Packing halls that fill two pallets by hand want a collaborative arm to take over the lifting. The arm is bought separately. What is needed is the palletizing station around it: a floor unit that carries the arm beside two pallet places, and an infeed conveyor that brings cartons within its reach. Trucks push the pallets in, and people walk past and lean on things. The station must go up on an uneven concrete floor, which may be drilled. Dropped goods must not fall into the floor unit, but nobody stands on it.

The maker builds special machinery. It has sawing, machining, welding, sheet metal and assembly in house, and regional suppliers for castings, extrusions, moulded and printed plastics, gears, grinding, coating and catalogue parts.

| Subject | Target or limit |
|---|---|
| Volume | 40 a year |
| Cost to make, without arm | at most €6,500 |
| Floor space | at most 4.0 x 2.75 m |
| Mass, without arm | at most 150 kg |
| Pallets | two, 1200 x 800 mm, each pushed home with 1000 N |
| Arm | reach 1300 mm; 460 N with its load; four M8 and two 8 mm dowels on a 170 mm circle |
| Arm's base face | 550 to 750 mm above the floor |
| Emergency stop of the arm | 1500 N across its base face |
| Cartons | 300 and 400 mm wide (ISO 3394), 60 kg in all |
| Carton travel | at least 10 m/min, 550 to 750 mm above the floor |
| Jammed carton | 100 N sideways |
| Person leaning | 250 N on the conveyor's far end or a scanner's mount |
| Buyer's safety scanners | 3 kg each, about 200 mm above the floor, at the bays' outer ends and at the rear |
| Supply | 400 V three-phase for a drive of 180 W, and 24 V for control, from the arm's cabinet |
| Floor | out of level by up to 10 mm each way |
| Surroundings | dry, 5 to 35 °C |

**Design reasoning**

**1. What the loads ask**

- The arm's stop governs the floor unit. With the base face at 645 mm, 1500 N gives 1500 x 0.645 = 970 N m at the floor, and 1500 x 0.545 = 820 N m at the deck, 100 mm up.
- Friction can't hold the station. (137 kg x 9.81 + 460 N) x 0.3 = 540 N, against 1500 N. Ballast would need about 510 kg in all, and the limit is 150 kg. So the floor unit is anchored.
- On the conveyor, 600 N of cartons sliding at a friction of 0.3 ask for 180 N of pull.

**2. Two pallets within one reach**

With both pallets in a row on one side, the far corner lies √(1200² + 1123²) = 1640 mm from the arm. With one on each side of a 640 mm spine, and the arm 625 mm behind the pallet stop, it lies √(625² + 1123²) = 1285 mm away. The centre of the last 400 x 300 carton is only about 1060 mm away, which leaves reach for height. The plan is a T: a 2460 mm crossbeam stops both pallets, and the spine runs back from it.

**3. Bolted profile or a welded frame**

A welded steel frame needs a jig, machining after welding and coating at 2.4 m length. At 40 a year and €6,500, slotted 80 x 80 aluminium profile wins: it is sawn, drilled and tapped, and scanners, strips and brackets fix anywhere along its slots. Its section modulus is about 43 cm³. A pallet pushing at mid-wing bends the crossbeam with 1000 N x 0.455 m = 455 N m, or 11 MPa.

**4. A pedestal that passes the arm's cable**

One 80 x 80 upright would load its foot screws with 820 / 0.064 / 2 = 6.4 kN each. Four uprights at 120 mm centres bring the average to 820 / 0.12 / 8 = 0.85 kN, and leave a cable way between them. Barrels in side bores take M8 x 50 screws that are tightened from above, so the joints can be checked after anchoring. A milled 20 mm plate carries the arm's threads and dowels, with a 100 mm hole for the cable.

Small goods would fall into the floor unit through the 40 mm gap between the bearers, where the cable comes down. Two 3 mm steel covers slide in from the sides and meet at a slit rubber grommet, whose membrane is cut to the cable, up to 20 mm thick. Each cover comes off with two screws to lay the cable.

**5. Feet that the arm tries to lift**

- Six M16 feet screw into outriggers of 12 mm steel angle. Forked clamps over their bases take floor anchors.
- Shared evenly, a stop bends each stud with 250 N x 60 mm = 15 N m, or about 61 MPa. Sharing is uneven, and I estimate up to 140 MPa, against a yield of 640 MPa.

**6. Two narrow belts instead of one wide one**

A wide belt would hide the cartons from a sensor below. Two 70 mm belts leave room for a photo-eye at the pick point.

- Each belt runs round a 40 mm high beam lying flat. A 44 mm pulley lets the return run pass beneath.
- With 300 N at mid-span between legs 1410 mm apart, a beam sags about 1 mm.
- HDPE strips carry the top runs.

**7. One drive for both belts**

Two drum motors would cost more and could run unequally. One 0.18 kW worm gearmotor turns a common shaft. Mounted directly on the shaft, its gearbox would rise 32 mm above the belts, so it hangs below and drives through an 06B chain.

- *Speed:* 1350 / 20 x 13 / 10 = 88 rpm. At a belt line of 46 mm diameter that is 12.7 m/min.
- *Torque:* 180 N x 23 mm = 4.1 N m needed; 1.27 x 20 x 0.7 x 0.97 x 10 / 13 = 13.3 N m available.
- *Grip:* 280 N in each run gives about 490 N over both belts at a friction of 0.3.
- *End stop:* with the photo-eye alone, a missed signal could drop a carton off the belts onto someone. A bent 5 mm steel plate therefore stands between the belts at the drive end, 50 mm above them and 129 mm past the photo-eye. A full row pushes it with 180 N, and the belts slip on their pulleys at 490 N. Counting only the 54 mm above its flanges, that bends it to 490 N x 212 mm / 4 / 225 mm³ = 115 MPa, against a yield of 235 MPa.
- *Gearbox bearing:* the chain pulls 890 N, and its overhang makes that 1.3 kN, or 2.6 kN at the start, against 4.75 kN static.
- *Shaft:* 890 N at 26 mm from the outer bearing bends the 15 mm seat to 70 MPa, and to twice that at the start.
- *Sprocket:* the guard's top is level with the belts. Ten teeth leave 2.5 mm inside it; eleven would leave 1 mm.

**8. Belt tension without a long tail**

Each idler slides 42 mm on two M5 screws, which also track the belt. A belt 0.5% short goes on slack, and one 0.5% long is tensioned with 7 mm to spare. Trays 3 mm from the belt cover the nips of the return run.

**9. A lane for two carton widths**

Three upright rods a side carry clamps and level rods, so each rail sets by hand from 304 to 404 mm between faces. A 100 N jam at the rail's end, 347 mm past the nearest of rods 770 mm apart, loads that rod with 100 N x (1 + 1.25 x 347 / 770), about 160 N. At the highest setting that gives 160 N x 99 mm / 98 mm³ = 162 MPa in quenched and tempered steel, which yields above 700 MPa.

**10. A stand that leans on the floor unit**

Leaning gives 250 N x 0.64 m = 160 N m. The conveyor and its stand, about 53 kg, resist with only 520 N x 0.19 m = 99 N m. Two docking profiles therefore tie the stand to the anchored crossbeam. Their screws go in from under the deck, so the stand docks head on.

**11. Supply**

M12 connectors for power and signal stand on the crossbeam's conveyor side, and their cables follow separate docking profiles. An earth lead bonds the frame. The inverter and the stop circuit are in the arm's cabinet.

**Making, at 40 a year**

- Profiles: sawn, drilled and tapped, with no tools of our own.
- Cheeks, top plate, holders and clamps: milled aluminium.
- Brackets and most plates: laser-cut steel, bent where needed.
- Caps and chain guard: printed nylon powder, since moulds wouldn't pay.
- Shaft, axles, pulleys and rods: turned.
- Bought: gearmotor, chain, sprockets, belts, bearings, feet, photo-eye, connectors, cable grommet and fasteners.

**Assembly**

1. Build the pedestal on its bearers.
2. Load the slot nuts, then join crossbeam, rails, pedestal and rear member. Add outriggers and feet.
3. Join the beams, slide on the drive head and lower the end stop between its cover plates. Add idlers, belts, outer tail cheeks and nip trays.
4. Fit motor plate, gearmotor, sprockets, chain and guard.
5. Level the stand, dock it, lay the deck panels and slide in the gap's covers with their grommet.
6. Lower the conveyor onto the stand, plug in and add the rails. Fit the clamps and anchor them.

**Service**

The gearbox slides outward to take up chain wear. Legs and rod holders close the belt loops in, so a spare belt is spliced in place.

**Check against the brief**

- *Volume:* met; no piece needs a mould, and only the plastic strips and panel blocks need an extrusion die, if no stock section fits.
- *Cost:* not costed, so €6,500 isn't shown; parts and hours are to be priced before release. Catalogue profile, one gearmotor and printed covers serve it.
- *Floor space:* met, 3.60 x 2.47 m.
- *Mass:* not shown yet; 137 kg by estimate, against 150 kg, is to be weighed.
- *Pallets:* places met. The 1000 N push is met in the crossbeam, even at its tip: 1000 N x 0.91 m / 43 cm³ = 21 MPa, against a yield of 170 MPa; at the feet, which share it unevenly, it is to be tested. I estimate that the frame springs back from a knock of 3.6 J; a harder one stays open. The buyer must name the trucks' mass and speed, and a floor stop or buffer be sized to them.
- *Arm's interface:* met, with four M8 threads and two 8 mm dowels on 170 mm. The arm's 460 N bends each bearer to 230 N x 480 mm / 4 / 43 cm³ = 0.6 MPa.
- *Arm's reach:* met for the centres of 400 x 300 mm cartons up to √(1300² - 1060²), about 750 mm, above or below the arm's shoulder; the pallet's far corner itself leaves only 15 mm. At the photo-eye, the centre of a carton 400 mm long is 625 + 200 + 200 = 1025 mm away.
- *Arm's face:* met, 630 to 660 mm over the feet's travel.
- *Arm's stop:* to be tested, because of the uneven sharing between feet. The anchors are to be sized first: the clamps' lever can pull them with 105 / 25 = 4.2 times a foot's lift.
- *Cartons:* 400 mm and 60 kg met. A 300 mm carton rests on as little as 13 mm of one belt, so soft bottoms are to be tested. If the photo-eye's signal is missed, the end stop holds a full row on running belts.
- *Speed and height:* met, 12.7 m/min, and 643 to 673 mm.
- *Jam:* rods met; the grip of the set screws is to be tested.
- *Leaning:* to be tested. The stand's feet aren't anchored, and I expect the far end to move about 9 mm and keep about 3 mm. Unless the buyer, who is still to be asked, can work with that, the far feet must be anchored. A scanner's post is met: 250 N x 164 mm / 20 mm / 2 = 1.0 kN a screw, where slot nuts hold about 5 kN.
- *Scanners:* met, with slotted posts from 100 to 264 mm above the floor at all three places.
- *Supply:* met, 400 V for a motor of 180 W at its shaft, and 24 V for the photo-eye.
- *Floor:* met, 15 mm each way.
- *Surroundings:* met; the plastic strips have 6 mm to grow. From 20 to 35 °C the longest takes about 2.14 m x 0.18 mm/m K x 15 K = 5.8 mm.
- *Dropped goods:* met for gaps. The deck panels cover the spine, and two covers and a grommet close the 40 mm gap between the bearers round the arm's cable, but for joints of up to 2.5 mm, where the bearers' edges are rounded. Whether the 6 mm panels withstand a falling carton is to be worked out.

design.py (build123d, millimetres) builds the pieces and their assembly, and ends with product, the parts list, where each made piece names the folder of its shop programs. Its other words: bodies: what moves as one, the first standing still; joins: how the copies of a body hold; joints: a tree, each at 0 in the pose drawn; stops: copies that meet at the end of a range; couples: gears, screws, belts and cables; cables: drawn only; order: each copy with the way it comes from, and how far; show: about six seconds of the product at work; stands: false if it is held, hung or bolted down; mounted: what a wall, door or bench holds; carries: the load of its use; yearly: how many are made in a year; spec: the ratings, loads, sizes and flows of such a product; drives: what moves each axis. Part 1 of 4:

FILE: design.py
"""Palletizing station for a collaborative arm: floor frame, pedestal and twin-belt infeed conveyor."""
import functools
import math

from build123d import *


PX, NX, PY, NY, UP, DOWN = (Vector(v) for v in ((1, 0, 0), (-1, 0, 0), (0, 1, 0), (0, -1, 0), (0, 0, 1), (0, 0, -1)))
SIDES = (-1, 1)  # near, far
ON_BASE = (Align.CENTER, Align.CENTER, Align.MIN)

# ---- Slotted profiles, line 8 (slot 8 on a grid of 40) and line 5 (slot 5 on a grid of 20)
GRID = 40
HALF = GRID / 2
SLOT_W, SLOT_LIP, SLOT_DEEP = 8, 4.5, 12.2
SLOT_ROOM, SLOT_STRAIGHT, SLOT_FLOOR = 20, 2, 10  # the room under the lips
CORE_D = 6.8  # takes an M8 thread
PROFILE_R = 4
CHAMBER_NECK, CHAMBER_SKIN, CHAMBER_STEP = 13, 4.5, 3.3
SMALL = 20
SMALL_SLOT_W, SMALL_LIP, SMALL_DEEP = 5, 1.8, 6.3
SMALL_ROOM, SMALL_STRAIGHT, SMALL_FLOOR = 11, 1.5, 5
SMALL_CORE_D, SMALL_R = 4.3, 2
M8, M6, M5, M4, M12, M16 = 8, 6, 5, 4, 12, 16
PITCH = {M4: 0.7, M5: 0.8, M6: 1, M8: 1.25, M12: 1.75, M16: 2}
M12_FINE = 1  # pitch of the round plugs, IEC 61076-2
M16_FINE = 1.5  # pitch of the cable entries, EN 60423
CLEAR_M8, CLEAR_M6, CLEAR_M5 = 9, 6.6, 5.5
END_THREAD = 17
ACCESS_D = 7  # for the key that tightens a connector
CONNECTOR_L, CONNECTOR_W, CONNECTOR_T, CONNECTOR_HOLE, CONNECTOR_LEAD = 31, 17, 2.5, 8.5, 4
TAB_AT, TAB_W, TAB_IN = 19, 7.6, 2  # a connector's tab lies in the slots of both profiles, which clocks it and them
BARREL_AT = 40  # uprights and posts are drawn down by screws that lie in their slots, worked from above the deck
BARREL_BORE, BARREL_DEEP, BARREL_PLAY, BARREL_SCREW_IN, BARREL_POCKET = 20, 16, 0.2, 8, 14.5
CAP_T, SMALL_CAP_T, CAP_EDGE = 4, 3, 0.6
CATCH_D, CATCH_AT = 4, 12  # the caps' pegs snap into holes across the cores, since a printed peg can't hold a press fit
PEG_L, PEG_PLAY, PEG_SLIT, PEG_BARB_W = CATCH_AT + CATCH_D / 2, 0.2, 1.8, 1.6
LUG_L, LUG_PLAY = 7, 0.3  # solid lugs in the slots take a knock off the pegs
LEAD_IN = 0.5

# ---- Floor frame
FRAME = 2 * GRID
FLOOR_GAP = 20
FRAME_Z = FLOOR_GAP + GRID
DECK_Z = FLOOR_GAP + FRAME
CROSSBEAM_L = 2460
SPINE_L, SPINE_W = 1330, 640
RAIL_Y = SPINE_W / 2 - GRID
MEMBER_L = SPINE_W - 2 * FRAME
REAR_X = GRID - SPINE_L
POST_L = 164
POST_Y = CROSSBEAM_L / 2 - HALF
STRIP_W, STRIP_T = 38, 3
STRIP_GAP = 3  # at each end of a plastic strip, which grows more than its profile when warm
SPINE_STRIP_L, BAY_STRIP_L = SPINE_L - 2 * STRIP_GAP, (CROSSBEAM_L - SPINE_W) / 2 - STRIP_T - 2 * STRIP_GAP
RAMP_L, RAMP_LAND = 15, 0.3  # leads a pallet onto the strip
BARB, BARB_L, BARB_LEG, BARB_PLAY = 0.6, 2, 1, 0.3  # the two sprung legs for each slot behind a plastic strip

# ---- Pedestal
PEDESTAL_X, PEDESTAL_W = -625, 200
UPRIGHT_AT = PEDESTAL_W / 2 - GRID
UPRIGHT_L = 525
TIE_Z = (265, 420)
TIE_BORE_D, TIE_BORE_DEEP = 11, 15
TOP_T, TOP_HOLE_D, TOP_EDGE = 20, 100, 1
TOP_BORE_D, TOP_BORE_DEEP = 15, 9
TOP_Z = DECK_Z + UPRIGHT_L
TOP_SCREWS = [(sx * (UPRIGHT_AT + a), sy * (UPRIGHT_AT + b)) for sx in SIDES for sy in SIDES for a, b in ((HALF, HALF), (-HALF, HALF), (HALF, -HALF))]
ARM_CIRCLE = 170  # base of a 10 to 12 kg arm: four M8 and two dowels of 8 on this circle
DOWEL_D, DOWEL_L, DOWEL_PROUD, DOWEL_TIGHT = 8, 16, 5, 0.02

# ---- Deck
PANEL_SPAN = -PEDESTAL_X - PEDESTAL_W / 2
PANEL_T, PANEL_GAP, PANEL_R = 6, 1, 2
PANEL_X = (-PANEL_SPAN / 2, PEDESTAL_X - (PEDESTAL_W + PANEL_SPAN) / 2)
PANEL_PITCH_X, PANEL_PITCH_Y, PANEL_INSET = 305, 270, 13
BLOCK_L, BLOCK_REACH, BLOCK_WALL, BLOCK_SHELF, BLOCK_HEEL = 25, 22, 5, 10, 10
BLOCK_HOOK_W, BLOCK_HOOK_T, BLOCK_PLAY = 15, 3.4, 0.2
BLOCK_SCREW_L = 16  # a set screw on the slot's floor jacks each block's hook against the lips
GAP_COVER_W, GAP_COVER_T, GAP_COVER_PLAY = 100, 3, 1  # two covers close the gap between the bearers, and meet round the arm's cable
GAP_SCREW_X, GAP_SCREW_Y = UPRIGHT_AT - HALF, (PEDESTAL_W + MEMBER_L) / 4
GROMMET_D, GROMMET_RIM_D, GROMMET_BORE, GROMMET_LIP = 25, 32, 20, 2

# ---- Outriggers and feet
OUTRIGGER_L, OUTRIGGER_T, SPINDLE_AT, OUTRIGGER_EDGE = 100, 12, 60, 2
OUTRIGGER_BACK, OUTRIGGER_ROOT = 10, 1  # the short leg is milled inside, which takes the rolled root from under the screws' heads
BASE_LOCK_NUT_FLATS, BASE_LOCK_NUT_H = 24, 14.8  # ISO 4032, class 8: a full nut shortens the stud's free length
OUTRIGGER_Y = (SPINE_W / 2 + GRID, CROSSBEAM_L / 2 - GRID)
# The studs take all side load in bending: 140 MPa in a stop of the arm with its yaw and tilt, levelled right up, against 640 of class 8.8
BASE_FOOT = dict(thread=M16, stud=100, base=80, high=35, rim=5, land=10, flats=24, hexagon=9, ball=21, socket=20.5, pad=0)  # steel, closed over the ball, since the arm pulls it up
STAND_FOOT = dict(thread=M8, stud=60, base=40, high=24, rim=6.5, land=9, flats=10, hexagon=5, ball=12, socket=15, pad=3)  # a rubber pad grips the floor
BALL_FLOOR, PAD_INSET = 3, 1
CLAMP_W, CLAMP_T, CLAMP_NOSE, CLAMP_TAIL, CLAMP_FORK, CLAMP_TIP_R, CLAMP_EDGE = 76, 20, 126, 16, 42, 7, 2
CLAMP_RECESS_D = 80.4
CLAMP_RELIEF, CLAMP_HEEL_AT = 1, 105  # only its heel touches the floor, so the anchor presses the fork on the foot
ANCHOR_AT, ANCHOR_D = 80, 11  # for an M10 floor anchor

# ---- Conveyor
STRAND_Y, PULLEY_Z = 170, 634
BEAM_X, BEAM_L = 75, 1980
BEAM_IN, BEAM_OUT = STRAND_Y - GRID, STRAND_Y + GRID
CROSS_X = [385 + 790 * k for k in range(3)]
DRIVE_X, IDLER_X = 44, 2110
PULLEY_D, PULLEY_W, CROWN, CROWN_FLAT = 44, 76, 0.3, 36
BELT_W, BELT_T = 70, 2
BELT_STRETCH = 0.005  # 280 N in each run
SLIDE_W, SLIDE_T, SLIDE_L = 76, PULLEY_D / 2 - HALF, BEAM_L - 2 * STRIP_GAP
STOP_W, STOP_H, STOP_T, STOP_R = 72, 38, 2.5, 2  # a plate on each end of a beam holds the slide strip against the belt's drag, either way
BEARING_D, BEARING_OD, BEARING_W, RING_SPLIT, RING_GAP = 15, 32, 9, 20.4, 0.6  # 6002
SLIM_D, SLIM_OD, SLIM_W, SLIM_SPLIT = 17, 30, 7, 21.2  # 6903, the drive shaft's inner bearings
BEARING_SEAT, BEARING_SHOULDER = BEARING_OD - 0.02, 27  # N7 in the idlers, whose outer rings turn
SEAT_PLAY, SEAT_FLOAT = 0.01, 0.6  # H7 in the cheeks: the outer rings slide, and take up the errors of the beams' spacing
SHAFT_TIGHT, SHAFT_SLIP = 0.01, 0.02  # m5 under the turning inner rings, h7 under the pulleys; the bearings are sealed, with C3 clearance
CHEEK_T, CHEEK_R = 14, 3
CHEEK_OUT = BEAM_OUT + CHEEK_T
DRIVE_CHEEK_L, DRIVE_CHEEK_SCREWS = 106, (48, 88)  # from the pulley's axis
PIN_D, PIN_PLAY, CHEEK_PINS = 6, 0.03, ((28, 12), (98, -12))  # two dowels take the chain's pull from the motor plate
PIN_FLOAT = 1  # the second lies in a slot that points at the first, so that their pitch may be out by this much either way
TAIL_CHEEK_L, TAIL_CHEEK_SCREWS, TAIL_NOSE, TAIL_NOSE_R = 120, (66, 106), 42, 14
TONGUE_L, TONGUE_W, TONGUE_H, TONGUE_R = 24, 7.8, 2.5, 2
TAKE_UP = (-24, 18)  # a belt 0.5% short goes on slack; one 0.5% long is stretched, with 7 left for tracking and wear
TENSION_SCREW_L = 70
NIP_T, NIP_GAP, NIP_LAP, NIP_EAR, NIP_R = 1.5, 3, 6, 11, 3  # a tray under each idler keeps fingers from the nip of the return run
HUB_D, HUB_L, PULLEY_BORE = 20, 2, 16
AXLE_END_D, AXLE_SLOT_W, AXLE_SLOT_R, AXLE_MIDDLE_D, AXLE_FLOAT = 12, 12.1, 3, 19, 0.3
KEEPER_H, KEEPER_GAP = 6.2, 0.4  # a self-locking nut in the slot keeps each tension screw
AXLE_SLOT = (TAKE_UP[0] - AXLE_END_D / 2, TAKE_UP[1] + AXLE_END_D / 2 + KEEPER_H + KEEPER_GAP)
WINDOW_L, WINDOW_H = 8, 20  # lets a spanner reach that nut
IDLER_BEARING_AT = 27
GROOVE_D, GROOVE_W, CIRCLIP_T = 14.3, 1.1, 1  # DIN 471 15 x 1
SHAFT_FAR, SHAFT_SHOULDER, SHAFT_END_D, SHAFT_FLOAT = 223, 238, 12, 0.1
SHAFT_MIDDLE_D, SHAFT_PASS_D, STEP_SHORT = 20, 14.9, 0.5  # the shaft steps down to each end, so that every part passes freely to its own seat
CENTRE_D = 4  # 60 degree centres
PULLEY_KEY = dict(w=5, long=25, shaft=3, hub=2.3)  # DIN 6885
SPROCKET_KEY = dict(w=4, long=16, shaft=2.5, hub=1.8)  # DIN 6885
OUTPUT_KEY = dict(w=5, long=16, shaft=3, hub=2.3)  # DIN 6885
COVER_D, COVER_WALL, COVER_PLATE_T, COVER_PLAY = 35, 1.5, 5, 1
COVER_L = 2 * (BEAM_IN - CHEEK_T) - COVER_PLAY
END_STOP_T, END_STOP_X, END_STOP_TOP = 5, 22, PULLEY_D / 2 + BELT_T + 50  # from the drive shaft's axis; holds the cartons if the photo-eye's signal is missed

# ---- Chain stage: 06B-1, 13 teeth on the gearmotor, 10 on the shaft
CHAIN_PITCH, CHAIN_LINKS, CHAIN_ROLLER, CHAIN_H, CHAIN_INSIDE, CHAIN_W = 9.525, 46, 6.35, 8.26, 5.72, 11
SHAFT_TEETH, MOTOR_TEETH = 10, 13
SPROCKET_T, SPROCKET_L, SPROCKET_TIP, SHAFT_HUB_D, MOTOR_HUB_D, SET_SCREW_AT = 5.3, 20, 3.7, 20, 28, 10
CHAIN_LEAN = 28  # line of centres from the plumb
CHAIN_Y = -SHAFT_SHOULDER - SPROCKET_T / 2
SHAFT_PITCH_R, MOTOR_PITCH_R = (CHAIN_PITCH / 2 / math.sin(math.pi / n) for n in (SHAFT_TEETH, MOTOR_TEETH))
CENTRES = CHAIN_PITCH * (CHAIN_LINKS - (SHAFT_TEETH + MOTOR_TEETH) / 2) / 2
for _ in range(4):
    CHAIN_SPREAD = math.asin((SHAFT_PITCH_R - MOTOR_PITCH_R) / CENTRES)
    CHAIN_RUN = (CHAIN_LINKS - SHAFT_TEETH * (0.5 + CHAIN_SPREAD / math.pi) - MOTOR_TEETH * (0.5 - CHAIN_SPREAD / math.pi)) / 2  # pitches
    CENTRES = CHAIN_RUN * CHAIN_PITCH / math.cos(CHAIN_SPREAD)
CHAIN_WAY = Vector(0, -1).rotate(Axis.Z, CHAIN_LEAN)
OUTPUT_DX, OUTPUT_DZ, _ = CHAIN_WAY * CENTRES
CHAIN_TAKE_UP = (-2, 8)  # the gearbox slides in to fit the chain, and out to follow it past its wear limit of 3%, which takes 6.6
PLATE_T = 5
GUARD_TOP_R, GUARD_LOW_R, GUARD_CORNER_R, GUARD_DEEP, GUARD_WALL, GUARD_FACE, GUARD_EDGE = 24, 45, 8, 35, 2, 3, 3
GUARD_LOW = CHAIN_WAY * (CENTRES + CHAIN_TAKE_UP[1] / 2)  # centre of the round end, half way along the take-up
GUARD_RIGHT = GUARD_LOW.X + GUARD_LOW_R
GUARD_SCREWS = [(GUARD_RIGHT - inset, z) for inset, z in ((15, -35), (15, -78), (60, -35))]  # from behind, all outside the chain's loop, into which the slack run sags
GUARD_BOSS_D, INSERT_D, INSERT_L, INSERT_HOLE_DEEP = 12, 6, 8, 10
PLATE_SHAFT_D, PLATE_OUTPUT_D = 24, 26

# ---- Gearmotor: worm box size 30, 20:1, on a motor of frame 63
MOTOR_RPM, MOTOR_TORQUE, MOTOR_STALL, WORM_RATIO, WORM_EFFICIENCY, CHAIN_EFFICIENCY = 1350, 1.27, 2.0, 20, 0.7, 0.97
WORM_CENTRES, WORM_D, WORM_L, WHEEL_W, WHEEL_BORE = 30, 17, 30, 16, 19
GEAR_Y = -159
GEARBOX_X, GEARBOX_W, GEARBOX_Z, GEARBOX_R = (-64, 38), 64, (-42, 56), 6
GEARBOX_FACE = CHEEK_OUT + GEAR_Y  # wheel's middle to the mounting face
FLANGE_D, FLANGE_T, FLANGE_CIRCLE, FLANGE_THREAD, NECK_D = 78, 12, 65, 12, 54  # four M6
OUTPUT_D, WHEEL_BEARING_AT, WORM_BEARING_AT, SEAL_D, SEAL_W = 14, 12, 26, 26, 7
FRONT_D, FRONT_OD, FRONT_W, FRONT_SPLIT = 17, 40, 12, 24.4
FRONT_BEARING_AT, FRONT_COLLAR_D, FRONT_SHOULDER_D, FRONT_SEAL_D = 44, 21, 34, 30
LIP_SQUEEZE = 0.7
BELL_D, BELL_T = 128, 10
MOTOR_D, MOTOR_L, MOTOR_SHAFT_D, SHIELD_T = 120, 142, 11, 13
STATOR_D, STATOR_BORE, STATOR_L, WINDING_L, AIR_GAP = 100, 56, 62, 20, 0.3
STATOR_SLOTS, STATOR_SLOT_L, STATOR_SLOT_W, STATOR_MOUTH, TOOTH_TIP, STATOR_LINER = 24, 12, 4, 2, 1, 0.1  # half-closed slots
FAN_D, FAN_H, FAN_BLADES, FAN_GAP = 96, 20, 7, 13
COWL_D, COWL_LAP, COWL_DEEP, COWL_WALL, COWL_TAPER = 126, 8, 40, 1, 12
BOX_W, BOX_H, BOX_REACH, BOX_DROP, BOX_WALL, BOX_R, LID_T = 76, 90, 92, 87, 3, 8, 8
ENTRY_AT, ENTRY_PITCH, ENTRY_D = 74, 42, M16  # cable entries
LID_SCREW_D, LID_HEAD_D, LID_SCREW_L, LID_SEAT, LID_SCREW_PITCH = 3, 5.5, 10, 3, (69, 66)
MOTOR_X, MOTOR_Z = DRIVE_X + OUTPUT_DX - WORM_CENTRES, PULLEY_Z + OUTPUT_DZ + GEARBOX_Z[0] - BELL_T
CABLE_D = 7

# ---- Stand
STAND_X, LEG_Y = (437, 1847), BEAM_OUT - HALF
LEG_Z, LEG_L = 54, 500
FOOT_THREAD, FOOT_TRAVEL, LOCK_NUT_H = 48, 15, 4
FOOT_PLATE_T = 8
FOOT_LUG_L, FOOT_LUG_AT = 8, 15  # two lugs in the leg's slots keep the plate from turning with the lock nut
BRACE_Z = 305
CROSS_BRACE_L, LONG_BRACE_L = 2 * (LEG_Y - HALF), STAND_X[1] - STAND_X[0] - GRID
DOCK_L, DOCK_Z = STAND_X[0] - HALF - FRAME, DECK_Z - HALF
# Besides its plates, each docking profile has two barrels at the leg (200 N m) and a connector at the crossbeam (100 N m); leaning on the tail with 250 N asks 106 and 55
DOCK_ACCESS_D, DOCK_ACCESS_DEEP = 14, 71  # the connector's screw passes through the crossbeam from under the deck, so that the stand docks head on
LEG_PLATE_L, LEG_PLATE_R, LEG_PLATE_HOLES = 260, 2, (-104, -214)  # holes on the leg, from the beam's slot
LEG_PLATE_PITCH = 23  # two screws side by side keep the beam from turning on the plate

# ---- Side rails
GUIDE_X, GUIDE_L, GUIDE_Y, GUIDE_Z = 1089, 2146, 193, 723
HOLDER_X = [350 + 770 * k for k in range(3)]
HOLDER_L, HOLDER_DEEP, HOLDER_H, HOLDER_PITCH = 40, 36, 20, 26
ROD_D, ROD_BORE, ROD_OUT = 10, 10.1, 24
ROD_Y, ROD_Z, ROD_L = BEAM_OUT + ROD_OUT, 600, 155
CROSS_CLAMP_W, CROSS_CLAMP_STEP, BLOCK_R = 18, 13, 2
GUIDE_LIFT, NARROW_LANE = (-35, 20), 304  # the lane is set from 304 to 404, for the ISO 3394 cartons of 300 and 400
GUIDE_IN = GUIDE_Y - SMALL / 2 - STRIP_T - NARROW_LANE / 2
GUIDE_OUT = ROD_Y - CROSS_CLAMP_W / 2 - GUIDE_Y - SMALL / 2
GUIDE_STRIP_L = GUIDE_L - 2 * STRIP_GAP
REACH_GROOVE = GUIDE_OUT + CROSS_CLAMP_W + GUIDE_IN  # a circlip on each reach rod meets its clamp at the narrowest lane
REACH_L, REACH_STUB = REACH_GROOVE + 4, 5.7
ROD_GROOVE_D = 9.6  # DIN 471 10 x 1
ROD_GROOVES = (GUIDE_Z - ROD_Z - CROSS_CLAMP_W / 2 + GUIDE_LIFT[0] - GROOVE_W, GUIDE_Z - ROD_Z + CROSS_CLAMP_W / 2 + GUIDE_LIFT[1])
STUB_RELIEF_D, STUB_RELIEF_L, DRIVER_SLOT_W, DRIVER_SLOT_DEEP = 3.8, 1.3, 1.6, 1.5

EYE_X, EYE_TOP, EYE_L, EYE_HOLE, EYE_LENS_D, EYE_NUT_H = 200, 650, 60, 12.2, 9, 4
EYE_BRACKET_W, EYE_BRACKET_FOOT, EYE_SCREW_PITCH = 40, 30, 22

# ---- Connections behind the crossbeam: the signal on the near side, the supply on the far side; both point outward, and their leads leave under the docking profiles
INLET_Y, INLET_OUT, INLET_HOLE = 80, 21, 16.2
BRACKET_T, BRACKET_W, BRACKET_FOOT, BRACKET_REACH, BRACKET_SCREWS = 3, 28, 46, 35, (18, 36)
PLUG_BORE, PLUG_DEEP, PLUG_PIN_D, PLUG_PIN_CIRCLE, PLUG_BODY_D, PLUG_TIP = 9, 10, 1.5, 5.2, 20, 20
INLET_BODY, INLET_GRIP, SOCKET_L, RECEPTACLE_IN = 28, 36, 50, 7
CABLE_CLIP_X, CABLE_BEND, EARTH_LEAD_D, EARTH_BOSS_AT = 200, 25, 4, 12.5
EARTH_PLATE_W, EARTH_PLATE_T = 20, 4
LUG_T, LUG_PALM, LUG_REACH, LUG_BARREL, LUG_TUBE_D, LUG_BORE = 1.7, 8.5, 16, 7, 4.8, 3.1
WASHER_BORE, WASHER_D, WASHER_T = 5.3, 10, 1  # ISO 7089 M5


def place(x, y, z, z_dir=UP, x_dir=PX):
    return Location(Plane((x, y, z), x_dir, z_dir))


def along_x(x, y, z):
    return place(x, y, z, PX, PY)


def along_y(x, y, z):
    return place(x, y, z, PY, NX)


# ================================================================ sections
def cells(count):
    return [GRID * (k - (count - 1) / 2) for k in range(count)]


def cores(wide, high):
    return [(x, y) for x in cells(wide) for y in cells(high)]


def t_slot(mouth, lip, deep, room, straight, floor):
    """One slot, open toward +y at y = 0."""
    half = [(mouth / 2, 1), (mouth / 2, -lip), (room / 2, -lip), (room / 2, -lip - straight), (floor / 2, -deep)]
    with BuildSketch() as slot:
        Polygon(*[(-x, y) for x, y in half], *half[::-1], align=None)
    return slot.sketch


@functools.cache
def line_8(wide, high):
    """Section of so many cells of 40, with a core in each and a chamber between them."""
    slot = t_slot(SLOT_W, SLOT_LIP, SLOT_DEEP, SLOT_ROOM, SLOT_STRAIGHT, SLOT_FLOOR)
    w, h = wide * HALF, high * HALF
    arm = [(CHAMBER_NECK / 2, h - CHAMBER_SKIN), (CHAMBER_NECK / 2, h - CHAMBER_SKIN - CHAMBER_STEP), (SLOT_DEEP, h - SLOT_DEEP - SLOT_STRAIGHT)]
    quarter = arm if high == 1 else [*arm, (SLOT_DEEP, SLOT_DEEP), *[(y, x) for x, y in arm[::-1]]]
    side = [*quarter, *[(x, -y) for x, y in quarter[::-1]]]
    with BuildSketch() as section:
        RectangleRounded(2 * w, 2 * h, PROFILE_R)
        with Locations(*[Location((x, s * h), 90 - 90 * s) for x in cells(wide) for s in SIDES], *[Location((s * w, y), -90 * s) for y in cells(high) for s in SIDES]):
            add(slot, mode=Mode.SUBTRACT)
        if wide > 1:
            Polygon(*[(-x, y) for x, y in side], *side[::-1], align=None, mode=Mode.SUBTRACT)
        with Locations(*cores(wide, high)):
            Circle(CORE_D / 2, mode=Mode.SUBTRACT)
    return section.sketch


@functools.cache
def line_5():
    slot = t_slot(SMALL_SLOT_W, SMALL_LIP, SMALL_DEEP, SMALL_ROOM, SMALL_STRAIGHT, SMALL_FLOOR)
    with BuildSketch() as section:
        RectangleRounded(SMALL, SMALL, SMALL_R)
        with Locations(*[Rot(0, 0, 90 * k) * Pos(0, SMALL / 2) for k in range(4)]):
            add(slot, mode=Mode.SUBTRACT)
        Circle(SMALL_CORE_D / 2, mode=Mode.SUBTRACT)
    return section.sketch


def strip_section(width, thick, feet, mouth, lip, root=0):
    """A plastic strip that lies on y = 0, with two barbed legs for each slot; they spring from a groove as deep as root."""
    outer, inner, catch = mouth / 2 - 0.1, mouth / 2 - 0.1 - BARB_LEG, -lip - BARB_PLAY
    leg = [(inner, root), (inner, catch - BARB_L), (outer - 0.2, catch - BARB_L), (mouth / 2 + BARB, catch - 0.4), (mouth / 2 + BARB, catch), (outer, catch), (outer, root)]
    with BuildSketch() as section:
        Rectangle(width, thick, align=(Align.CENTER, Align.MIN))
        fillet(section.vertices().group_by(Axis.Y)[-1], thick / 2)
        with Locations(*[(x, 0) for x in feet]):
            if root:
                Rectangle(mouth + 2 * BARB_LEG, 2 * root, mode=Mode.SUBTRACT)
            Polygon(*leg, align=None)
            Polygon(*[(-x, y) for x, y in leg[::-1]], align=None)
    return section.sketch


def rubbing_section():
    return strip_section(STRIP_W, STRIP_T, [0], SLOT_W, SLOT_LIP)


def slide_section():
    return strip_section(SLIDE_W, SLIDE_T, cells(2), SLOT_W, SLOT_LIP)


def guide_section():
    return strip_section(SMALL, STRIP_T, [0], SMALL_SLOT_W, SMALL_LIP, root=STRIP_T / 2)


def block_section():
    """Hooks into a slot that opens toward +x at x = 0; its shelf lies under the deck panel."""
    top, neck, hook, lip, back = HALF - PANEL_T, SLOT_W / 2 - BLOCK_PLAY, BLOCK_HOOK_W / 2, -SLOT_LIP, BLOCK_PLAY
    with BuildSketch() as section:
        Polygon((back, -BLOCK_HEEL), (BLOCK_WALL, -BLOCK_HEEL), (BLOCK_WALL, top - BLOCK_SHELF), (BLOCK_REACH, top - BLOCK_SHELF), (BLOCK_REACH, top), (back, top),
                (back, neck), (lip, neck), (lip, hook), (lip - BLOCK_HOOK_T, hook), (lip - BLOCK_HOOK_T, -hook), (lip, -hook), (lip, -neck), (back, -neck), align=None)
        fillet(section.vertices().filter_by(lambda v: v.X > 1 or abs(v.Y) > neck + 1), 1)
    return section.sketch


# ================================================================ profile pieces: each lies along z about its middle
# size: cells across x and y; tapped, capped: the ends whose cores are threaded, or take a cap; across_x: (y, z) and across_y: (x, z) of the access holes;
# barrels: the pair of faces whose slots are bored for barrels
PEDESTAL_SLOTS = [PEDESTAL_X + s * UPRIGHT_AT + c for s in SIDES for c in cells(2)]
LEG_MIDDLE = LEG_Z + LEG_L / 2
LEG_ACCESS = [(0, BRACE_Z + c - LEG_MIDDLE) for c in cells(2)]
BARS = {
    "Crossbeam": dict(size=(2, 2), length=CROSSBEAM_L, capped=SIDES, across_x=[(y, s * RAIL_Y + c) for s in SIDES for y, c in cores(2, 2)]),
    "Spine rail": dict(size=(2, 2), length=SPINE_L, tapped=SIDES, across_x=[(y, x + SPINE_L / 2) for x in [*PEDESTAL_SLOTS, *(REAR_X + c for c in cells(2))] for y in cells(2)]),
    "Rear member": dict(size=(2, 2), length=MEMBER_L, tapped=SIDES),
    "Bearer": dict(size=(2, 2), length=MEMBER_L, tapped=SIDES),
    "Upright": dict(size=(2, 2), length=UPRIGHT_L, tapped=(1,), barrels="y"),
    "Pedestal tie": dict(size=(1, 1), length=PEDESTAL_W),
    "Post": dict(size=(2, 1), length=POST_L, capped=(1,), barrels="y"),
    "Rear post": dict(size=(2, 1), length=POST_L, capped=(1,), barrels="x"),
    "Strand beam": dict(size=(2, 1), length=BEAM_L, tapped=SIDES, across_x=[(0, x - BEAM_X - BEAM_L / 2) for x in CROSS_X]),
    "Cross member": dict(size=(1, 1), length=2 * BEAM_IN, tapped=SIDES),
    "Leg": dict(size=(1, 1), length=LEG_L, tapped=(-1,), capped=(1,), thread=FOOT_THREAD, across_y=LEG_ACCESS),
    "Cross brace": dict(size=(2, 1), length=CROSS_BRACE_L, tapped=SIDES, across_y=[(-HALF, 0)]),
    "Long brace": dict(size=(1, 1), length=LONG_BRACE_L, tapped=SIDES),
    "Docking profile": dict(size=(1, 1), length=DOCK_L, tapped=(1,), barrels="y"),
}
TIE_HOLES = [(-HALF, z - DECK_Z - UPRIGHT_L / 2) for z in TIE_Z]
DOCK_HOLES = [(DOCK_Z - FRAME_Z, s * LEG_Y) for s in SIDES]


def cut_length(section, length):
    with BuildPart() as bar:
        extrude(section, amount=length / 2, both=True)
    return bar.part


def catch_holes(wide, length, ends):
    return [(x, end * (length / 2 - CATCH_AT)) for end in ends for x in cells(wide)]


def barrel_bores(size, length, barrels, **holes):
    """Their mouths: z points out of the face, y along the bar."""
    wide, high = size
    faces = {"x": [(s * wide * HALF, y, PX * s) for s in SIDES for y in cells(high)], "y": [(x, s * high * HALF, PY * s) for s in SIDES for x in cells(wide)]}
    return [place(x, y, BARREL_AT - length / 2, out, UP.cross(out)) for x, y, out in faces[barrels]]


def profile_bar(size, length, tapped=(), capped=(), thread=END_THREAD, across_x=(), across_y=(), barrels=None):
    section = line_8(*size)
    with BuildPart() as bar:
        extrude(section, amount=length / 2, both=True)
        if tapped:
            with Locations(*[(x, y, end * length / 2) for end in tapped for x, y in cores(*size)]):
                Hole(M8 / 2, thread)
        if across_x or across_y:
            with Locations(*[along_x(0, y, z) for y, z in across_x], *[along_y(x, 0, z) for x, z in across_y]):
                Hole(ACCESS_D / 2, FRAME)
        if capped:
            with Locations(*[along_y(x, 0, z) for x, z in catch_holes(size[0], length, capped)]):
                Hole(CATCH_D / 2, FRAME)
        if barrels:
            with Locations(*barrel_bores(size, length, barrels)):
                Hole(BARREL_BORE / 2, BARREL_DEEP)
    return bar.part


def make_crossbeam():
    bar = profile_bar(**BARS["Crossbeam"])
    with BuildPart() as crossbeam:
        add(bar)
        with Locations(*[along_x(GRID, y, z) for y, z in DOCK_HOLES]):
            Hole(DOCK_ACCESS_D / 2, DOCK_ACCESS_DEEP)
    return crossbeam.part


def make_spine_rail():
    return profile_bar(**BARS["Spine rail"])


def make_rear_member():
    return profile_bar(**BARS["Rear member"])


def make_bearer():
    return profile_bar(**BARS["Bearer"])


def make_upright():
    bar = profile_bar(**BARS["Upright"])
    with BuildPart() as upright:
        add(bar)
        with Locations(*[place(x, -GRID, z, NY) for x, z in TIE_HOLES]):
            CounterBoreHole(CLEAR_M6 / 2, TIE_BORE_D / 2, TIE_BORE_DEEP, FRAME)
    return upright.part


def make_pedestal_tie():
    return profile_bar(**BARS["Pedestal tie"])


def make_post():
    return profile_bar(**BARS["Post"])


def make_rear_post():
    return profile_bar(**BARS["Rear post"])


def make_strand_beam():
    return profile_bar(**BARS["Strand beam"])


def make_cross_member():
    return profile_bar(**BARS["Cross member"])


def make_leg():
    return profile_bar(**BARS["Leg"])


def make_cross_brace():
    return profile_bar(**BARS["Cross brace"])


def make_long_brace():
    return profile_bar(**BARS["Long brace"])


def make_docking_profile():
    return profile_bar(**BARS["Docking profile"])


def make_side_rail():
    section = line_5()
    with BuildPart() as rail:
        extrude(section, amount=GUIDE_L / 2, both=True)
        with Locations(*[along_y(x, 0, z) for x, z in catch_holes(1, GUIDE_L, SIDES)]):
            Hole(CATCH_D / 2, SMALL)
    return rail.part


def rubbing_strip(length):
    """A pallet comes from +z."""
    blank, end = cut_length(rubbing_section(), length), length / 2
    with BuildPart() as strip:
        add(blank)
        with BuildSketch(Plane.YZ):
            Polygon((RAMP_LAND, end), (STRIP_T, end - RAMP_L), (STRIP_T, end), align=None)
        extrude(amount=STRIP_W, both=True, mode=Mode.SUBTRACT)
    return strip.part


def make_spine_strip():
    return rubbing_strip(SPINE_STRIP_L)


def make_bay_strip():
    return rubbing_strip(BAY_STRIP_L)


def make_slide_strip():
    return cut_length(slide_section(), SLIDE_L)


def make_guide_strip():
    return cut_length(guide_section(), GUIDE_STRIP_L)


def make_panel_block():
    section = block_section()
    with BuildPart() as block:
        extrude(section, amount=BLOCK_L / 2, both=True)
        with Locations(along_y(PANEL_INSET, HALF - PANEL_T, 0)):
            Hole(M6 / 2, BLOCK_SHELF + 1)
        with Locations(along_x(0, 0, 0)):
            Hole(M4 / 2, SLOT_DEEP)
    return block.part


def barbed_peg(core):
    """Split along x; the half toward +y has a barb, which a pin through the catch hole lets go."""
    r, tip, ledge = core / 2 - PEG_PLAY, core / 2 + BARB, CATCH_D / 2 - CATCH_AT - 2 * PEG_PLAY
    with BuildPart() as peg:
        Cylinder(r, PEG_L, align=(Align.CENTER, Align.CENTER, Align.MAX))
        chamfer(peg.edges().sort_by(Axis.Z)[0], LEAD_IN)
        with BuildSketch(Plane.YZ):
            Polygon((0, ledge), (0, -PEG_L), (r - LEAD_IN, -PEG_L), (tip, ledge - BARB), (tip, ledge), align=None)
        extrude(amount=PEG_BARB_W / 2, both=True)
        Box(core, PEG_SLIT, 2 * PEG_L, mode=Mode.SUBTRACT)
    return peg.part


def end_cap(wide, high, radius, thick, pegs, core, lip=SLOT_LIP, deep=SLOT_DEEP, floor=SLOT_FLOOR, lugs=SIDES):
    peg = barbed_peg(core)
    with BuildPart() as cap:
        with BuildSketch():
            RectangleRounded(wide, high, radius)
        extrude(amount=thick)
        chamfer(cap.edges().group_by(Axis.Z)[-1], CAP_EDGE)
        with BuildSketch():
            with Locations(*[(x, s * (high - lip - deep) / 2) for x in sorted({x for x, _ in pegs}) for s in lugs]):
                Rectangle(floor - 2 * LUG_PLAY, deep - lip - 2 * LUG_PLAY)
        extrude(amount=-LUG_L)
        chamfer(cap.edges().group_by(Axis.Z)[0], LEAD_IN)
        with Locations(*[Location((x, y), 180 * (y < 0)) for x, y in pegs]):
            add(peg)
    return cap.part


def make_crossbeam_cap():
    """Its lugs lie in the lower slots: the post's nuts fill the upper ones."""
    return end_cap(FRAME, FRAME, PROFILE_R, CAP_T, cores(2, 2), CORE_D, lugs=(-1,))


def make_post_cap():
    return end_cap(FRAME, GRID, PROFILE_R, CAP_T, cores(2, 1), CORE_D)


def make_leg_cap():
    return end_cap(GRID, GRID, PROFILE_R, CAP_T, cores(1, 1), CORE_D)


def make_rail_cap():
    return end_cap(SMALL, SMALL, SMALL_R, SMALL_CAP_T, [(0, 0)], SMALL_CORE_D, SMALL_LIP, SMALL_DEEP, SMALL_FLOOR)


# ================================================================ floor frame and pedestal
ARM_SCREWS = [(ARM_CIRCLE / 2 * math.cos(math.radians(a)), ARM_CIRCLE / 2 * math.sin(math.radians(a))) for a in (45, 135, 225, 315)]
ARM_DOWELS = [(0, s * ARM_CIRCLE / 2) for s in SIDES]
PANEL_SIZE = (PANEL_SPAN - 2 * PANEL_GAP, MEMBER_L - 2 * PANEL_GAP)
PANEL_SIDE_HOLES = [(a * PANEL_PITCH_X / 2, b * (MEMBER_L / 2 - PANEL_INSET)) for a in SIDES for b in SIDES]
PANEL_END_HOLES = [(a * (PANEL_SPAN / 2 - PANEL_INSET), b * PANEL_PITCH_Y / 2) for a in SIDES for b in SIDES]
OUTRIGGER_HOLES = [(GRID + y, z) for y, z in cores(2, 2)]


def make_top_plate():
    with BuildPart() as plate:
        with BuildSketch():
            RectangleRounded(PEDESTAL_W, PEDESTAL_W, PROFILE_R)
            Circle(TOP_HOLE_D / 2, mode=Mode.SUBTRACT)  # for the arm's cable
        extrude(amount=TOP_T)
        chamfer(plate.edges().group_by(Axis.Z)[-1], TOP_EDGE)
        with Locations((0, 0, TOP_T)):
            with Locations(*TOP_SCREWS):
                CounterBoreHole(CLEAR_M8 / 2, TOP_BORE_D / 2, TOP_BORE_DEEP)
            with Locations(*ARM_SCREWS):
                CounterSinkHole(M8 / 2, M8 / 2 + LEAD_IN, counter_sink_angle=90)
            with Locations(*ARM_DOWELS):
                CounterSinkHole((DOWEL_D - DOWEL_TIGHT) / 2, DOWEL_D / 2 + LEAD_IN, counter_sink_angle=90)
    return plate.part


def make_deck_panel():
    with BuildPart() as panel:
        with BuildSketch():
            RectangleRounded(*PANEL_SIZE, PANEL_R)
            with Locations(*PANEL_SIDE_HOLES, *PANEL_END_HOLES):
                Circle(CLEAR_M6 / 2, mode=Mode.SUBTRACT)
        extrude(amount=PANEL_T)
    return panel.part


def make_gap_cover():
    """Lies on the bearers, y outward; its tongue reaches between the uprights to the arm's cable."""
    start = PEDESTAL_W / 2 + GAP_COVER_PLAY
    with BuildPart() as cover:
        with BuildSketch():
            with Locations((0, start)):
                RectangleRounded(GAP_COVER_W, MEMBER_L / 2 - start, PANEL_R, align=(Align.CENTER, Align.MIN))
            with Locations((0, GAP_COVER_PLAY / 2)):
                Rectangle(GRID - 2 * GAP_COVER_PLAY, start + HALF, align=(Align.CENTER, Align.MIN))
            Circle(GROMMET_D / 2, mode=Mode.SUBTRACT)
            with Locations(*[(a * GAP_SCREW_X, GAP_SCREW_Y) for a in SIDES]):
                Circle(CLEAR_M5 / 2, mode=Mode.SUBTRACT)
        extrude(amount=GAP_COVER_T)
    return cover.part


def make_outrigger():
    """A length of 120 x 80 x 12 angle: x points away from the frame, y down."""
    with BuildPart() as outrigger:
        with BuildSketch(Plane.XZ):
            Rectangle(SPINDLE_AT, FRAME, align=(Align.MIN, Align.CENTER))
            with Locations((SPINDLE_AT, 0)):
                Circle(OUTRIGGER_L - SPINDLE_AT)
        extrude(amount=-OUTRIGGER_T)
        Box(OUTRIGGER_BACK, FRAME, FRAME, align=(Align.MIN, Align.MIN, Align.CENTER))
        fillet(outrigger.edges().filter_by(Axis.Z).sort_by_distance((OUTRIGGER_BACK, OUTRIGGER_T, 0))[0], OUTRIGGER_ROOT)
        fillet(outrigger.edges().group_by(Axis.Y)[0].filter_by(Axis.Z, reverse=True), OUTRIGGER_EDGE)
        with Locations(along_y(SPINDLE_AT, 0, 0)):
            Hole(BASE_FOOT["thread"] / 2, OUTRIGGER_T)
        with Locations(*[along_x(0, y, z) for y, z in OUTRIGGER_HOLES]):
            Hole(CLEAR_M8 / 2, OUTRIGGER_BACK)
    return outrigger.part


def clamp_outline():
    with BuildSketch() as outline:
        with Locations((-CLAMP_TAIL, 0)):
            Rectangle(CLAMP_TAIL + CLAMP_NOSE - CLAMP_W / 2, CLAMP_W, align=(Align.MIN, Align.CENTER))
        with Locations((CLAMP_NOSE - CLAMP_W / 2, 0)):
            Circle(CLAMP_W / 2)
        SlotCenterPoint((-CLAMP_TAIL, 0), (0, 0), CLAMP_FORK, mode=Mode.SUBTRACT)
        fillet(outline.vertices().group_by(Axis.X)[0], CLAMP_TIP_R)
    return outline.sketch


def make_foot_clamp():
    outline = clamp_outline()
    with BuildPart() as clamp:
        extrude(outline, amount=CLAMP_T)
        chamfer(clamp.edges().group_by(Axis.Z)[-1], CLAMP_EDGE)
        with BuildSketch():
            SlotCenterPoint((-CLAMP_TAIL, 0), (0, 0), CLAMP_RECESS_D)
        extrude(amount=BASE_FOOT["land"], mode=Mode.SUBTRACT)  # lies over the foot's base
        with Locations((CLAMP_HEEL_AT, 0)):
            Box(2 * CLAMP_NOSE, 2 * CLAMP_W, CLAMP_RELIEF, align=(Align.MAX, Align.CENTER, Align.MIN), mode=Mode.SUBTRACT)
        with Locations((ANCHOR_AT, 0, CLAMP_T)):
            CounterSinkHole(ANCHOR_D / 2, ANCHOR_D / 2 + LEAD_IN, counter_sink_angle=90)
    return clamp.part


# ================================================================ conveyor
def turned(points):
    """A round piece about z, from its half section (radius, z)."""
    with BuildPart() as piece:
        with BuildSketch(Plane.XZ):
            with BuildLine():
                Polyline(*points, close=True)
            make_face()
        revolve(axis=Axis.Z)
    return piece.part


def drive_cheek_outline():
    with BuildSketch() as outline:
        Rectangle(DRIVE_CHEEK_L, GRID, align=(Align.MIN, Align.CENTER))
        fillet(outline.vertices().group_by(Axis.X)[-1], CHEEK_R)
        Circle(HALF)
    return outline.sketch


def tail_cheek_outline():
    with BuildSketch() as outline:
        with Locations((-TAIL_NOSE, 0)):
            Rectangle(TAIL_NOSE + TAIL_CHEEK_L, GRID, align=(Align.MIN, Align.CENTER))
        fillet(outline.vertices().group_by(Axis.X)[0], TAIL_NOSE_R)
        fillet(outline.vertices().group_by(Axis.X)[-1], CHEEK_R)
    return outline.sketch


def tongue_outline(screws):
    with BuildSketch() as outline:
        with Locations((sum(screws) / 2, 0)):
            RectangleRounded(TONGUE_L, TONGUE_W, TONGUE_R)
    return outline.sketch


def axle_slot_outline():
    with BuildSketch() as outline:
        with Locations((-sum(AXLE_SLOT) / 2, 0)):
            RectangleRounded(AXLE_SLOT[1] - AXLE_SLOT[0], AXLE_SLOT_W, AXLE_SLOT_R)
    return outline.sketch


def window_outline():
    with BuildSketch() as outline:
        with Locations((WINDOW_L / 2 - AXLE_SLOT[1], 0)):
            RectangleRounded(WINDOW_L, WINDOW_H, AXLE_SLOT_R)
    return outline.sketch


def cheek(outline, screws):
    """The face on z = 0 lies against the beam; the tongue clocks it in the beam's slot."""
    tongue = tongue_outline(screws)
    with BuildPart() as body:
        extrude(outline, amount=-CHEEK_T)
        extrude(tongue, amount=TONGUE_H)
        chamfer(body.edges().group_by(Axis.Z)[-1], LEAD_IN)
        with Locations(*[(x, 0) for x in screws]):
            Hole(CLEAR_M8 / 2)
    return body.part


def bearing_cheek(outside, width, pins=()):
    blank, seat = cheek(drive_cheek_outline(), DRIVE_CHEEK_SCREWS), (outside + SEAT_PLAY) / 2
    with BuildPart() as body:
        add(blank)
        CounterBoreHole(BEARING_SHOULDER / 2, seat, width + SEAT_FLOAT)
        CounterSinkHole(BEARING_SHOULDER / 2, seat + LEAD_IN, counter_sink_angle=90)
        if pins:
            with Locations(*pins):
                Hole((PIN_D - DOWEL_TIGHT) / 2)
    return body.part


def make_drive_cheek():
    return bearing_cheek(BEARING_OD, BEARING_W, CHEEK_PINS)


def make_inner_cheek():
    return bearing_cheek(SLIM_OD, SLIM_W)


def make_tail_cheek():
    blank, slot, window = cheek(tail_cheek_outline(), TAIL_CHEEK_SCREWS), axle_slot_outline(), window_outline()
    with BuildPart() as body:
        add(blank)
        extrude(slot, amount=-CHEEK_T, mode=Mode.SUBTRACT)
        extrude(window, amount=-CHEEK_T, mode=Mode.SUBTRACT)
        with Locations(along_x(-TAIL_NOSE, 0, -CHEEK_T / 2)):
            Hole(CLEAR_M5 / 2, TAIL_NOSE)  # for the tension screw
    return body.part


NIP_FLOOR = PULLEY_D / 2 + BELT_T + NIP_GAP  # below the idler's axis
NIP_ENDS = (-TAKE_UP[1] - NIP_LAP, TAIL_CHEEK_SCREWS[1] + NIP_EAR)


def nip_flange():
    """A side of the tray, about the idler's axis: it laps the cheek's lower edge, and has an ear for the cheek's screws."""
    (front, back), step, low, lap = NIP_ENDS, TAIL_CHEEK_SCREWS[0] - NIP_EAR, -NIP_FLOOR - NIP_T, NIP_LAP - HALF
    with BuildSketch() as flange:
        Polygon((front, low), (back, low), (back, NIP_EAR), (step, NIP_EAR), (step, lap), (front, lap), align=None)
        fillet(flange.vertices().filter_by(lambda v: v.Y > low + 1), NIP_R)
        with Locations(*[(x, 0) for x in TAIL_CHEEK_SCREWS]):
            Circle(CLEAR_M8 / 2, mode=Mode.SUBTRACT)
    return flange.sketch


def make_nip_guard():
    """About the idler's axis, x toward the beam."""
    flange, inside = nip_flange(), GRID + CHEEK_T
    with BuildPart() as guard:
        with BuildSketch(Plane.YZ):
            for wall, mode in ((NIP_T, Mode.ADD), (0, Mode.SUBTRACT)):
                RectangleRounded(2 * (inside + wall), 2 * (NIP_FLOOR + wall), NIP_T + wall, mode=mode)
        extrude(amount=TAIL_CHEEK_L, both=True)
        with BuildSketch(Plane.XZ):
            add(flange)
        extrude(amount=inside + NIP_T, both=True, mode=Mode.INTERSECT)
    return guard.part


def mirrored(points):
    return [*[(r, -z) for r, z in points[::-1]], *points]


PULLEY_FACE = [(PULLEY_D / 2, CROWN_FLAT / 2), (PULLEY_D / 2 - CROWN, PULLEY_W / 2 - LEAD_IN), (PULLEY_D / 2 - CROWN - LEAD_IN, PULLEY_W / 2)]
HUB_END = PULLEY_W / 2 + HUB_L
AXLE_END, AXLE_SHOULDER, TENSION_AT = GRID + CHEEK_T, GRID - AXLE_FLOAT, GRID + CHEEK_T / 2
IDLER_CLIP_AT = IDLER_BEARING_AT + BEARING_W
SHAFT_CLIP_AT = BEAM_OUT + BEARING_W + SHAFT_FLOAT
SHAFT_END = SHAFT_SHOULDER + SPROCKET_L
SHAFT_KEYS = [(PULLEY_KEY, PULLEY_BORE, -STRAND_Y), (PULLEY_KEY, PULLEY_BORE, STRAND_Y), (SPROCKET_KEY, SHAFT_END_D, SHAFT_SHOULDER + SPROCKET_L / 2)]
# diameter, from, to: the seats of the inner bearing, the pulley and the outer bearing
SHAFT_SEATS = [(SLIM_D + SHAFT_TIGHT, BEAM_IN - SLIM_W, BEAM_IN - STEP_SHORT), (PULLEY_BORE - SHAFT_SLIP, BEAM_IN - STEP_SHORT, BEAM_OUT - STEP_SHORT),
               (BEARING_D + SHAFT_TIGHT, BEAM_OUT - STEP_SHORT, SHAFT_CLIP_AT)]


def make_drive_pulley():
    """The flat of its crown is knurled, to grip the belt."""
    blank = turned(mirrored([*PULLEY_FACE, (HUB_D / 2, PULLEY_W / 2), (HUB_D / 2, HUB_END), (PULLEY_BORE / 2 + LEAD_IN, HUB_END), (PULLEY_BORE / 2, HUB_END - LEAD_IN)]))
    with BuildPart() as pulley:
        add(blank)
        Box(PULLEY_BORE / 2 + PULLEY_KEY["hub"], PULLEY_KEY["w"], 2 * HUB_END, align=(Align.MIN, Align.CENTER, Align.CENTER), mode=Mode.SUBTRACT)
    return pulley.part


def make_idler_pulley():
    seat = BEARING_SEAT / 2
    return turned(mirrored([*PULLEY_FACE, (seat + LEAD_IN, PULLEY_W / 2), (seat, PULLEY_W / 2 - LEAD_IN), (seat, IDLER_BEARING_AT), (BEARING_SHOULDER / 2, IDLER_BEARING_AT)]))


def grooved(radius, root, at, width):
    return [(radius, at), (root, at), (root, at + width), (radius, at + width)]


def stepped_end(radius, at):
    return [(radius, at - LEAD_IN), (radius - LEAD_IN, at)]


def key_seat(key, shaft_d, at):
    """The floor of a keyway that opens toward +x on a shaft along z."""
    return place(shaft_d / 2 - key["shaft"], 0, at, PX, UP)


def make_idler_axle():
    seat, end = BEARING_D / 2, AXLE_END_D / 2
    blank = turned(mirrored([(AXLE_MIDDLE_D / 2, IDLER_BEARING_AT), (seat, IDLER_BEARING_AT), *grooved(seat, GROOVE_D / 2, IDLER_CLIP_AT, GROOVE_W),
                             *stepped_end(seat, AXLE_SHOULDER), (end, AXLE_SHOULDER), *stepped_end(end, AXLE_END), (0, AXLE_END)]))
    with BuildPart() as axle:
        add(blank)
        with Locations(*[along_x(0, 0, s * TENSION_AT) for s in SIDES]):
            Hole(M5 / 2)
    return axle.part


def centre_hole(at):
    return [(CENTRE_D / 2, at), (0, at - CENTRE_D / 2 / math.tan(math.radians(30)))]

def make_drive_shaft():
    """On each side a shoulder, the inner bearing, the pulley's hub, the outer bearing and a circlip lie against each other."""
    (slim, shoulder, first), (bore, _, second), (seat, _, clip) = [(d / 2, start, end) for d, start, end in SHAFT_SEATS]
    free, end = SHAFT_PASS_D / 2, SHAFT_END_D / 2
    steps = [(SHAFT_MIDDLE_D / 2, shoulder), (slim, shoulder), (slim, first - LEAD_IN), (bore, first), (bore, second - LEAD_IN), (seat, second),
             (seat, clip), (GROOVE_D / 2, clip), (GROOVE_D / 2, clip + GROOVE_W), (free, clip + GROOVE_W)]
    far = [*steps, *stepped_end(free, SHAFT_FAR), *centre_hole(SHAFT_FAR)]
    near = [*steps, *stepped_end(free, SHAFT_SHOULDER), (end, SHAFT_SHOULDER), *stepped_end(end, SHAFT_END), *centre_hole(SHAFT_END)]
    blank = turned([*[(r, -z) for r, z in far[::-1]], *near])
    with BuildPart() as shaft:
        add(blank)
        for key, d, at in SHAFT_KEYS:
            with BuildSketch(key_seat(key, d, at)):
                SlotOverall(key["long"], key["w"])
            extrude(amount=key["w"], mode=Mode.SUBTRACT)
    return shaft.part


def make_shaft_cover():
    with BuildPart() as tube:
        with BuildSketch():
            Circle(COVER_D / 2)
            Circle(COVER_D / 2 - COVER_WALL, mode=Mode.SUBTRACT)
        extrude(amount=COVER_L / 2, both=True)
    return tube.part


def make_cover_plate():
    outline = drive_cheek_outline()
    with BuildPart() as plate:
        extrude(outline, amount=COVER_PLATE_T)
        Cylinder(PULLEY_D / 2, COVER_PLATE_T, align=ON_BASE)
        Hole((COVER_D + COVER_PLAY) / 2)
        with Locations(*[(x, 0) for x in DRIVE_CHEEK_SCREWS]):
            Hole(CLEAR_M8 / 2)
    return plate.part


def make_end_stop():
    """About the drive shaft's axis, x toward the cartons; its flanges lie against the cover plates."""
    outside, length = BEAM_IN - CHEEK_T - COVER_PLATE_T, DRIVE_CHEEK_L - END_STOP_X
    with BuildPart() as stop:
        with BuildSketch(Plane.XY.offset(-HALF)):
            with Locations((DRIVE_CHEEK_L, 0)):
                for wall, mode in ((0, Mode.ADD), (END_STOP_T, Mode.SUBTRACT)):
                    RectangleRounded(2 * (length - wall), 2 * (outside - wall), 2 * END_STOP_T - wall, mode=mode)
                Rectangle(2 * length, 3 * outside, align=(Align.MIN, Align.CENTER), mode=Mode.SUBTRACT)
        extrude(amount=GRID)
        with BuildSketch(Plane.YZ.offset(END_STOP_X)):
            with Locations((0, (END_STOP_TOP - HALF) / 2)):
                RectangleRounded(2 * (outside - 3 * END_STOP_T), END_STOP_TOP + HALF, 2 * END_STOP_T)
        extrude(amount=END_STOP_T)
        with Locations(*[along_y(x, 0, 0) for x in DRIVE_CHEEK_SCREWS]):
            Hole(CLEAR_M8 / 2)
    return stop.part


def make_strip_stop():
    with BuildPart() as plate:
        with BuildSketch():
            RectangleRounded(STOP_W, STOP_H, STOP_R)
            with Locations(*cores(2, 1)):
                Circle(CLEAR_M8 / 2, mode=Mode.SUBTRACT)
        extrude(amount=STOP_T)
    return plate.part


def guard_outline(inset=0):
    """About the drive shaft: round the two sprockets, with a square corner on the beam."""
    top, low, corner = GUARD_TOP_R - inset, GUARD_LOW_R - inset, GUARD_CORNER_R - inset
    right = GUARD_RIGHT - inset
    flank = Vector(-1, 0).rotate(Axis.Z, CHAIN_LEAN - math.degrees(math.asin((low - top) / GUARD_LOW.length)))
    with BuildSketch() as outline:
        with BuildLine():
            Line((right - corner, top), (0, top))
            ThreePointArc((0, top), (-top, 0), flank * top)
            Line(flank * top, GUARD_LOW + flank * low)
            ThreePointArc(GUARD_LOW + flank * low, GUARD_LOW + Vector(0, -low), (right, GUARD_LOW.Y))
            Line((right, GUARD_LOW.Y), (right, top - corner))
            RadiusArc((right, top - corner), (right - corner, top), -corner)
        make_face()
    return outline.sketch


FLANGE_HOLES = [(a * FLANGE_CIRCLE / 2 * math.sqrt(0.5), b * FLANGE_CIRCLE / 2 * math.sqrt(0.5)) for a in SIDES for b in SIDES]
PLATE_PINS = [(x, -y) for x, y in CHEEK_PINS]


def motor_plate_outline():
    outline, travel = guard_outline(), CHAIN_TAKE_UP[1] - CHAIN_TAKE_UP[0]
    with BuildSketch() as flat:
        add(outline)
        Circle(PLATE_SHAFT_D / 2, mode=Mode.SUBTRACT)
        with Locations(*[(x, 0) for x in DRIVE_CHEEK_SCREWS]):
            Circle(CLEAR_M8 / 2, mode=Mode.SUBTRACT)
        with Locations(*GUARD_SCREWS):
            Circle(CLEAR_M5 / 2, mode=Mode.SUBTRACT)
        with Locations(CHAIN_WAY * (CENTRES + sum(CHAIN_TAKE_UP) / 2)):  # slots to take up the chain
            SlotCenterToCenter(travel, PLATE_OUTPUT_D, rotation=CHAIN_LEAN - 90, mode=Mode.SUBTRACT)
            with Locations(*FLANGE_HOLES):
                SlotCenterToCenter(travel, CLEAR_M6, rotation=CHAIN_LEAN - 90, mode=Mode.SUBTRACT)
    return flat.sketch


def dowel_slot_outline():
    (x0, y0), (x1, y1) = PLATE_PINS
    with BuildSketch() as outline:
        with Locations((x1, y1)):
            SlotCenterToCenter(2 * PIN_FLOAT, PIN_D + PIN_PLAY, rotation=math.degrees(math.atan2(y1 - y0, x1 - x0)))
    return outline.sketch


def make_motor_plate():
    """The face on z = 0 lies against the cheek."""
    outline, slot = motor_plate_outline(), dowel_slot_outline()
    with BuildPart() as plate:
        extrude(outline, amount=PLATE_T)
        with Locations(PLATE_PINS[0]):
            Hole((PIN_D + PIN_PLAY) / 2)
        extrude(slot, amount=PLATE_T, mode=Mode.SUBTRACT)
        mouths = plate.faces().sort_by(Axis.Z)[0].inner_wires()
        chamfer([edge for pin in PLATE_PINS for edge in mouths.sort_by_distance(pin)[0].edges()], LEAD_IN)
    return plate.part


def make_chain_guard():
    outside, inside = guard_outline(), guard_outline(GUARD_WALL)
    with BuildPart() as room:
        extrude(inside, amount=GUARD_DEEP - GUARD_FACE)
        fillet(room.edges().group_by(Axis.Z)[-1], GUARD_EDGE - GUARD_WALL)
    with BuildPart() as guard:
        extrude(outside, amount=GUARD_DEEP)
        fillet(guard.edges().group_by(Axis.Z)[-1], GUARD_EDGE)
        add(room.part, mode=Mode.SUBTRACT)
        with Locations(*GUARD_SCREWS):
            Cylinder(GUARD_BOSS_D / 2, GUARD_DEEP - GUARD_FACE, align=ON_BASE)
            Hole(INSERT_D / 2, INSERT_HOLE_DEEP)
    return guard.part


# ================================================================ stand and side rails
def make_leg_plate():
    with BuildPart() as plate:
        with BuildSketch():
            with Locations((0, HALF - LEG_PLATE_L / 2)):
                RectangleRounded(GRID, LEG_PLATE_L, LEG_PLATE_R)
            with Locations(*[(s * LEG_PLATE_PITCH / 2, 0) for s in SIDES], *[(0, y) for y in LEG_PLATE_HOLES]):
                Circle(CLEAR_M8 / 2, mode=Mode.SUBTRACT)
        extrude(amount=PLATE_T)
    return plate.part


def make_docking_plate():
    with BuildPart() as plate:
        with BuildSketch():
            RectangleRounded(FRAME, GRID, LEG_PLATE_R)
            with Locations(*cores(2, 1)):
                Circle(CLEAR_M8 / 2, mode=Mode.SUBTRACT)
        extrude(amount=PLATE_T)
    return plate.part


def foot_lug(side):
    with BuildSketch() as lug:
        with Locations((side * FOOT_LUG_AT, 0)):
            RectangleRounded(FOOT_LUG_L, TONGUE_W, TONGUE_R)
    return lug.sketch


def make_foot_plate():
    """The face on z = 0 lies under the leg."""
    lugs = [foot_lug(s) for s in SIDES]
    with BuildPart() as plate:
        with BuildSketch():
            RectangleRounded(GRID, GRID, PROFILE_R)
        extrude(amount=-FOOT_PLATE_T)
        for lug in lugs:
            extrude(lug, amount=TONGUE_H)
        chamfer(plate.edges().group_by(Axis.Z)[-1], LEAD_IN)
        Hole(CLEAR_M8 / 2)
    return plate.part


def holder_outline():
    with BuildSketch() as outline:
        with Locations((0, HOLDER_DEEP / 2 - ROD_OUT)):
            RectangleRounded(HOLDER_L, HOLDER_DEEP, BLOCK_R)
    return outline.sketch


def make_rod_holder():
    """The rod stands on z; the face at -y lies against the beam."""
    outline, wall = holder_outline(), HOLDER_DEEP - ROD_OUT
    with BuildPart() as holder:
        extrude(outline, amount=HOLDER_H / 2, both=True)
        with Locations((0, 0, HOLDER_H / 2)):
            CounterSinkHole(ROD_BORE / 2, ROD_BORE / 2 + LEAD_IN, counter_sink_angle=90)
        with Locations(*[along_y(s * HOLDER_PITCH / 2, 0, 0) for s in SIDES]):
            Hole(CLEAR_M5 / 2)
        with Locations(along_y(0, wall, 0)):
            Hole(M5 / 2, wall)
    return holder.part


def cross_clamp_outline():
    with BuildSketch() as outline:
        with Locations((CROSS_CLAMP_STEP / 2, 0)):
            RectangleRounded(3 * CROSS_CLAMP_STEP, CROSS_CLAMP_W, BLOCK_R)
    return outline.sketch
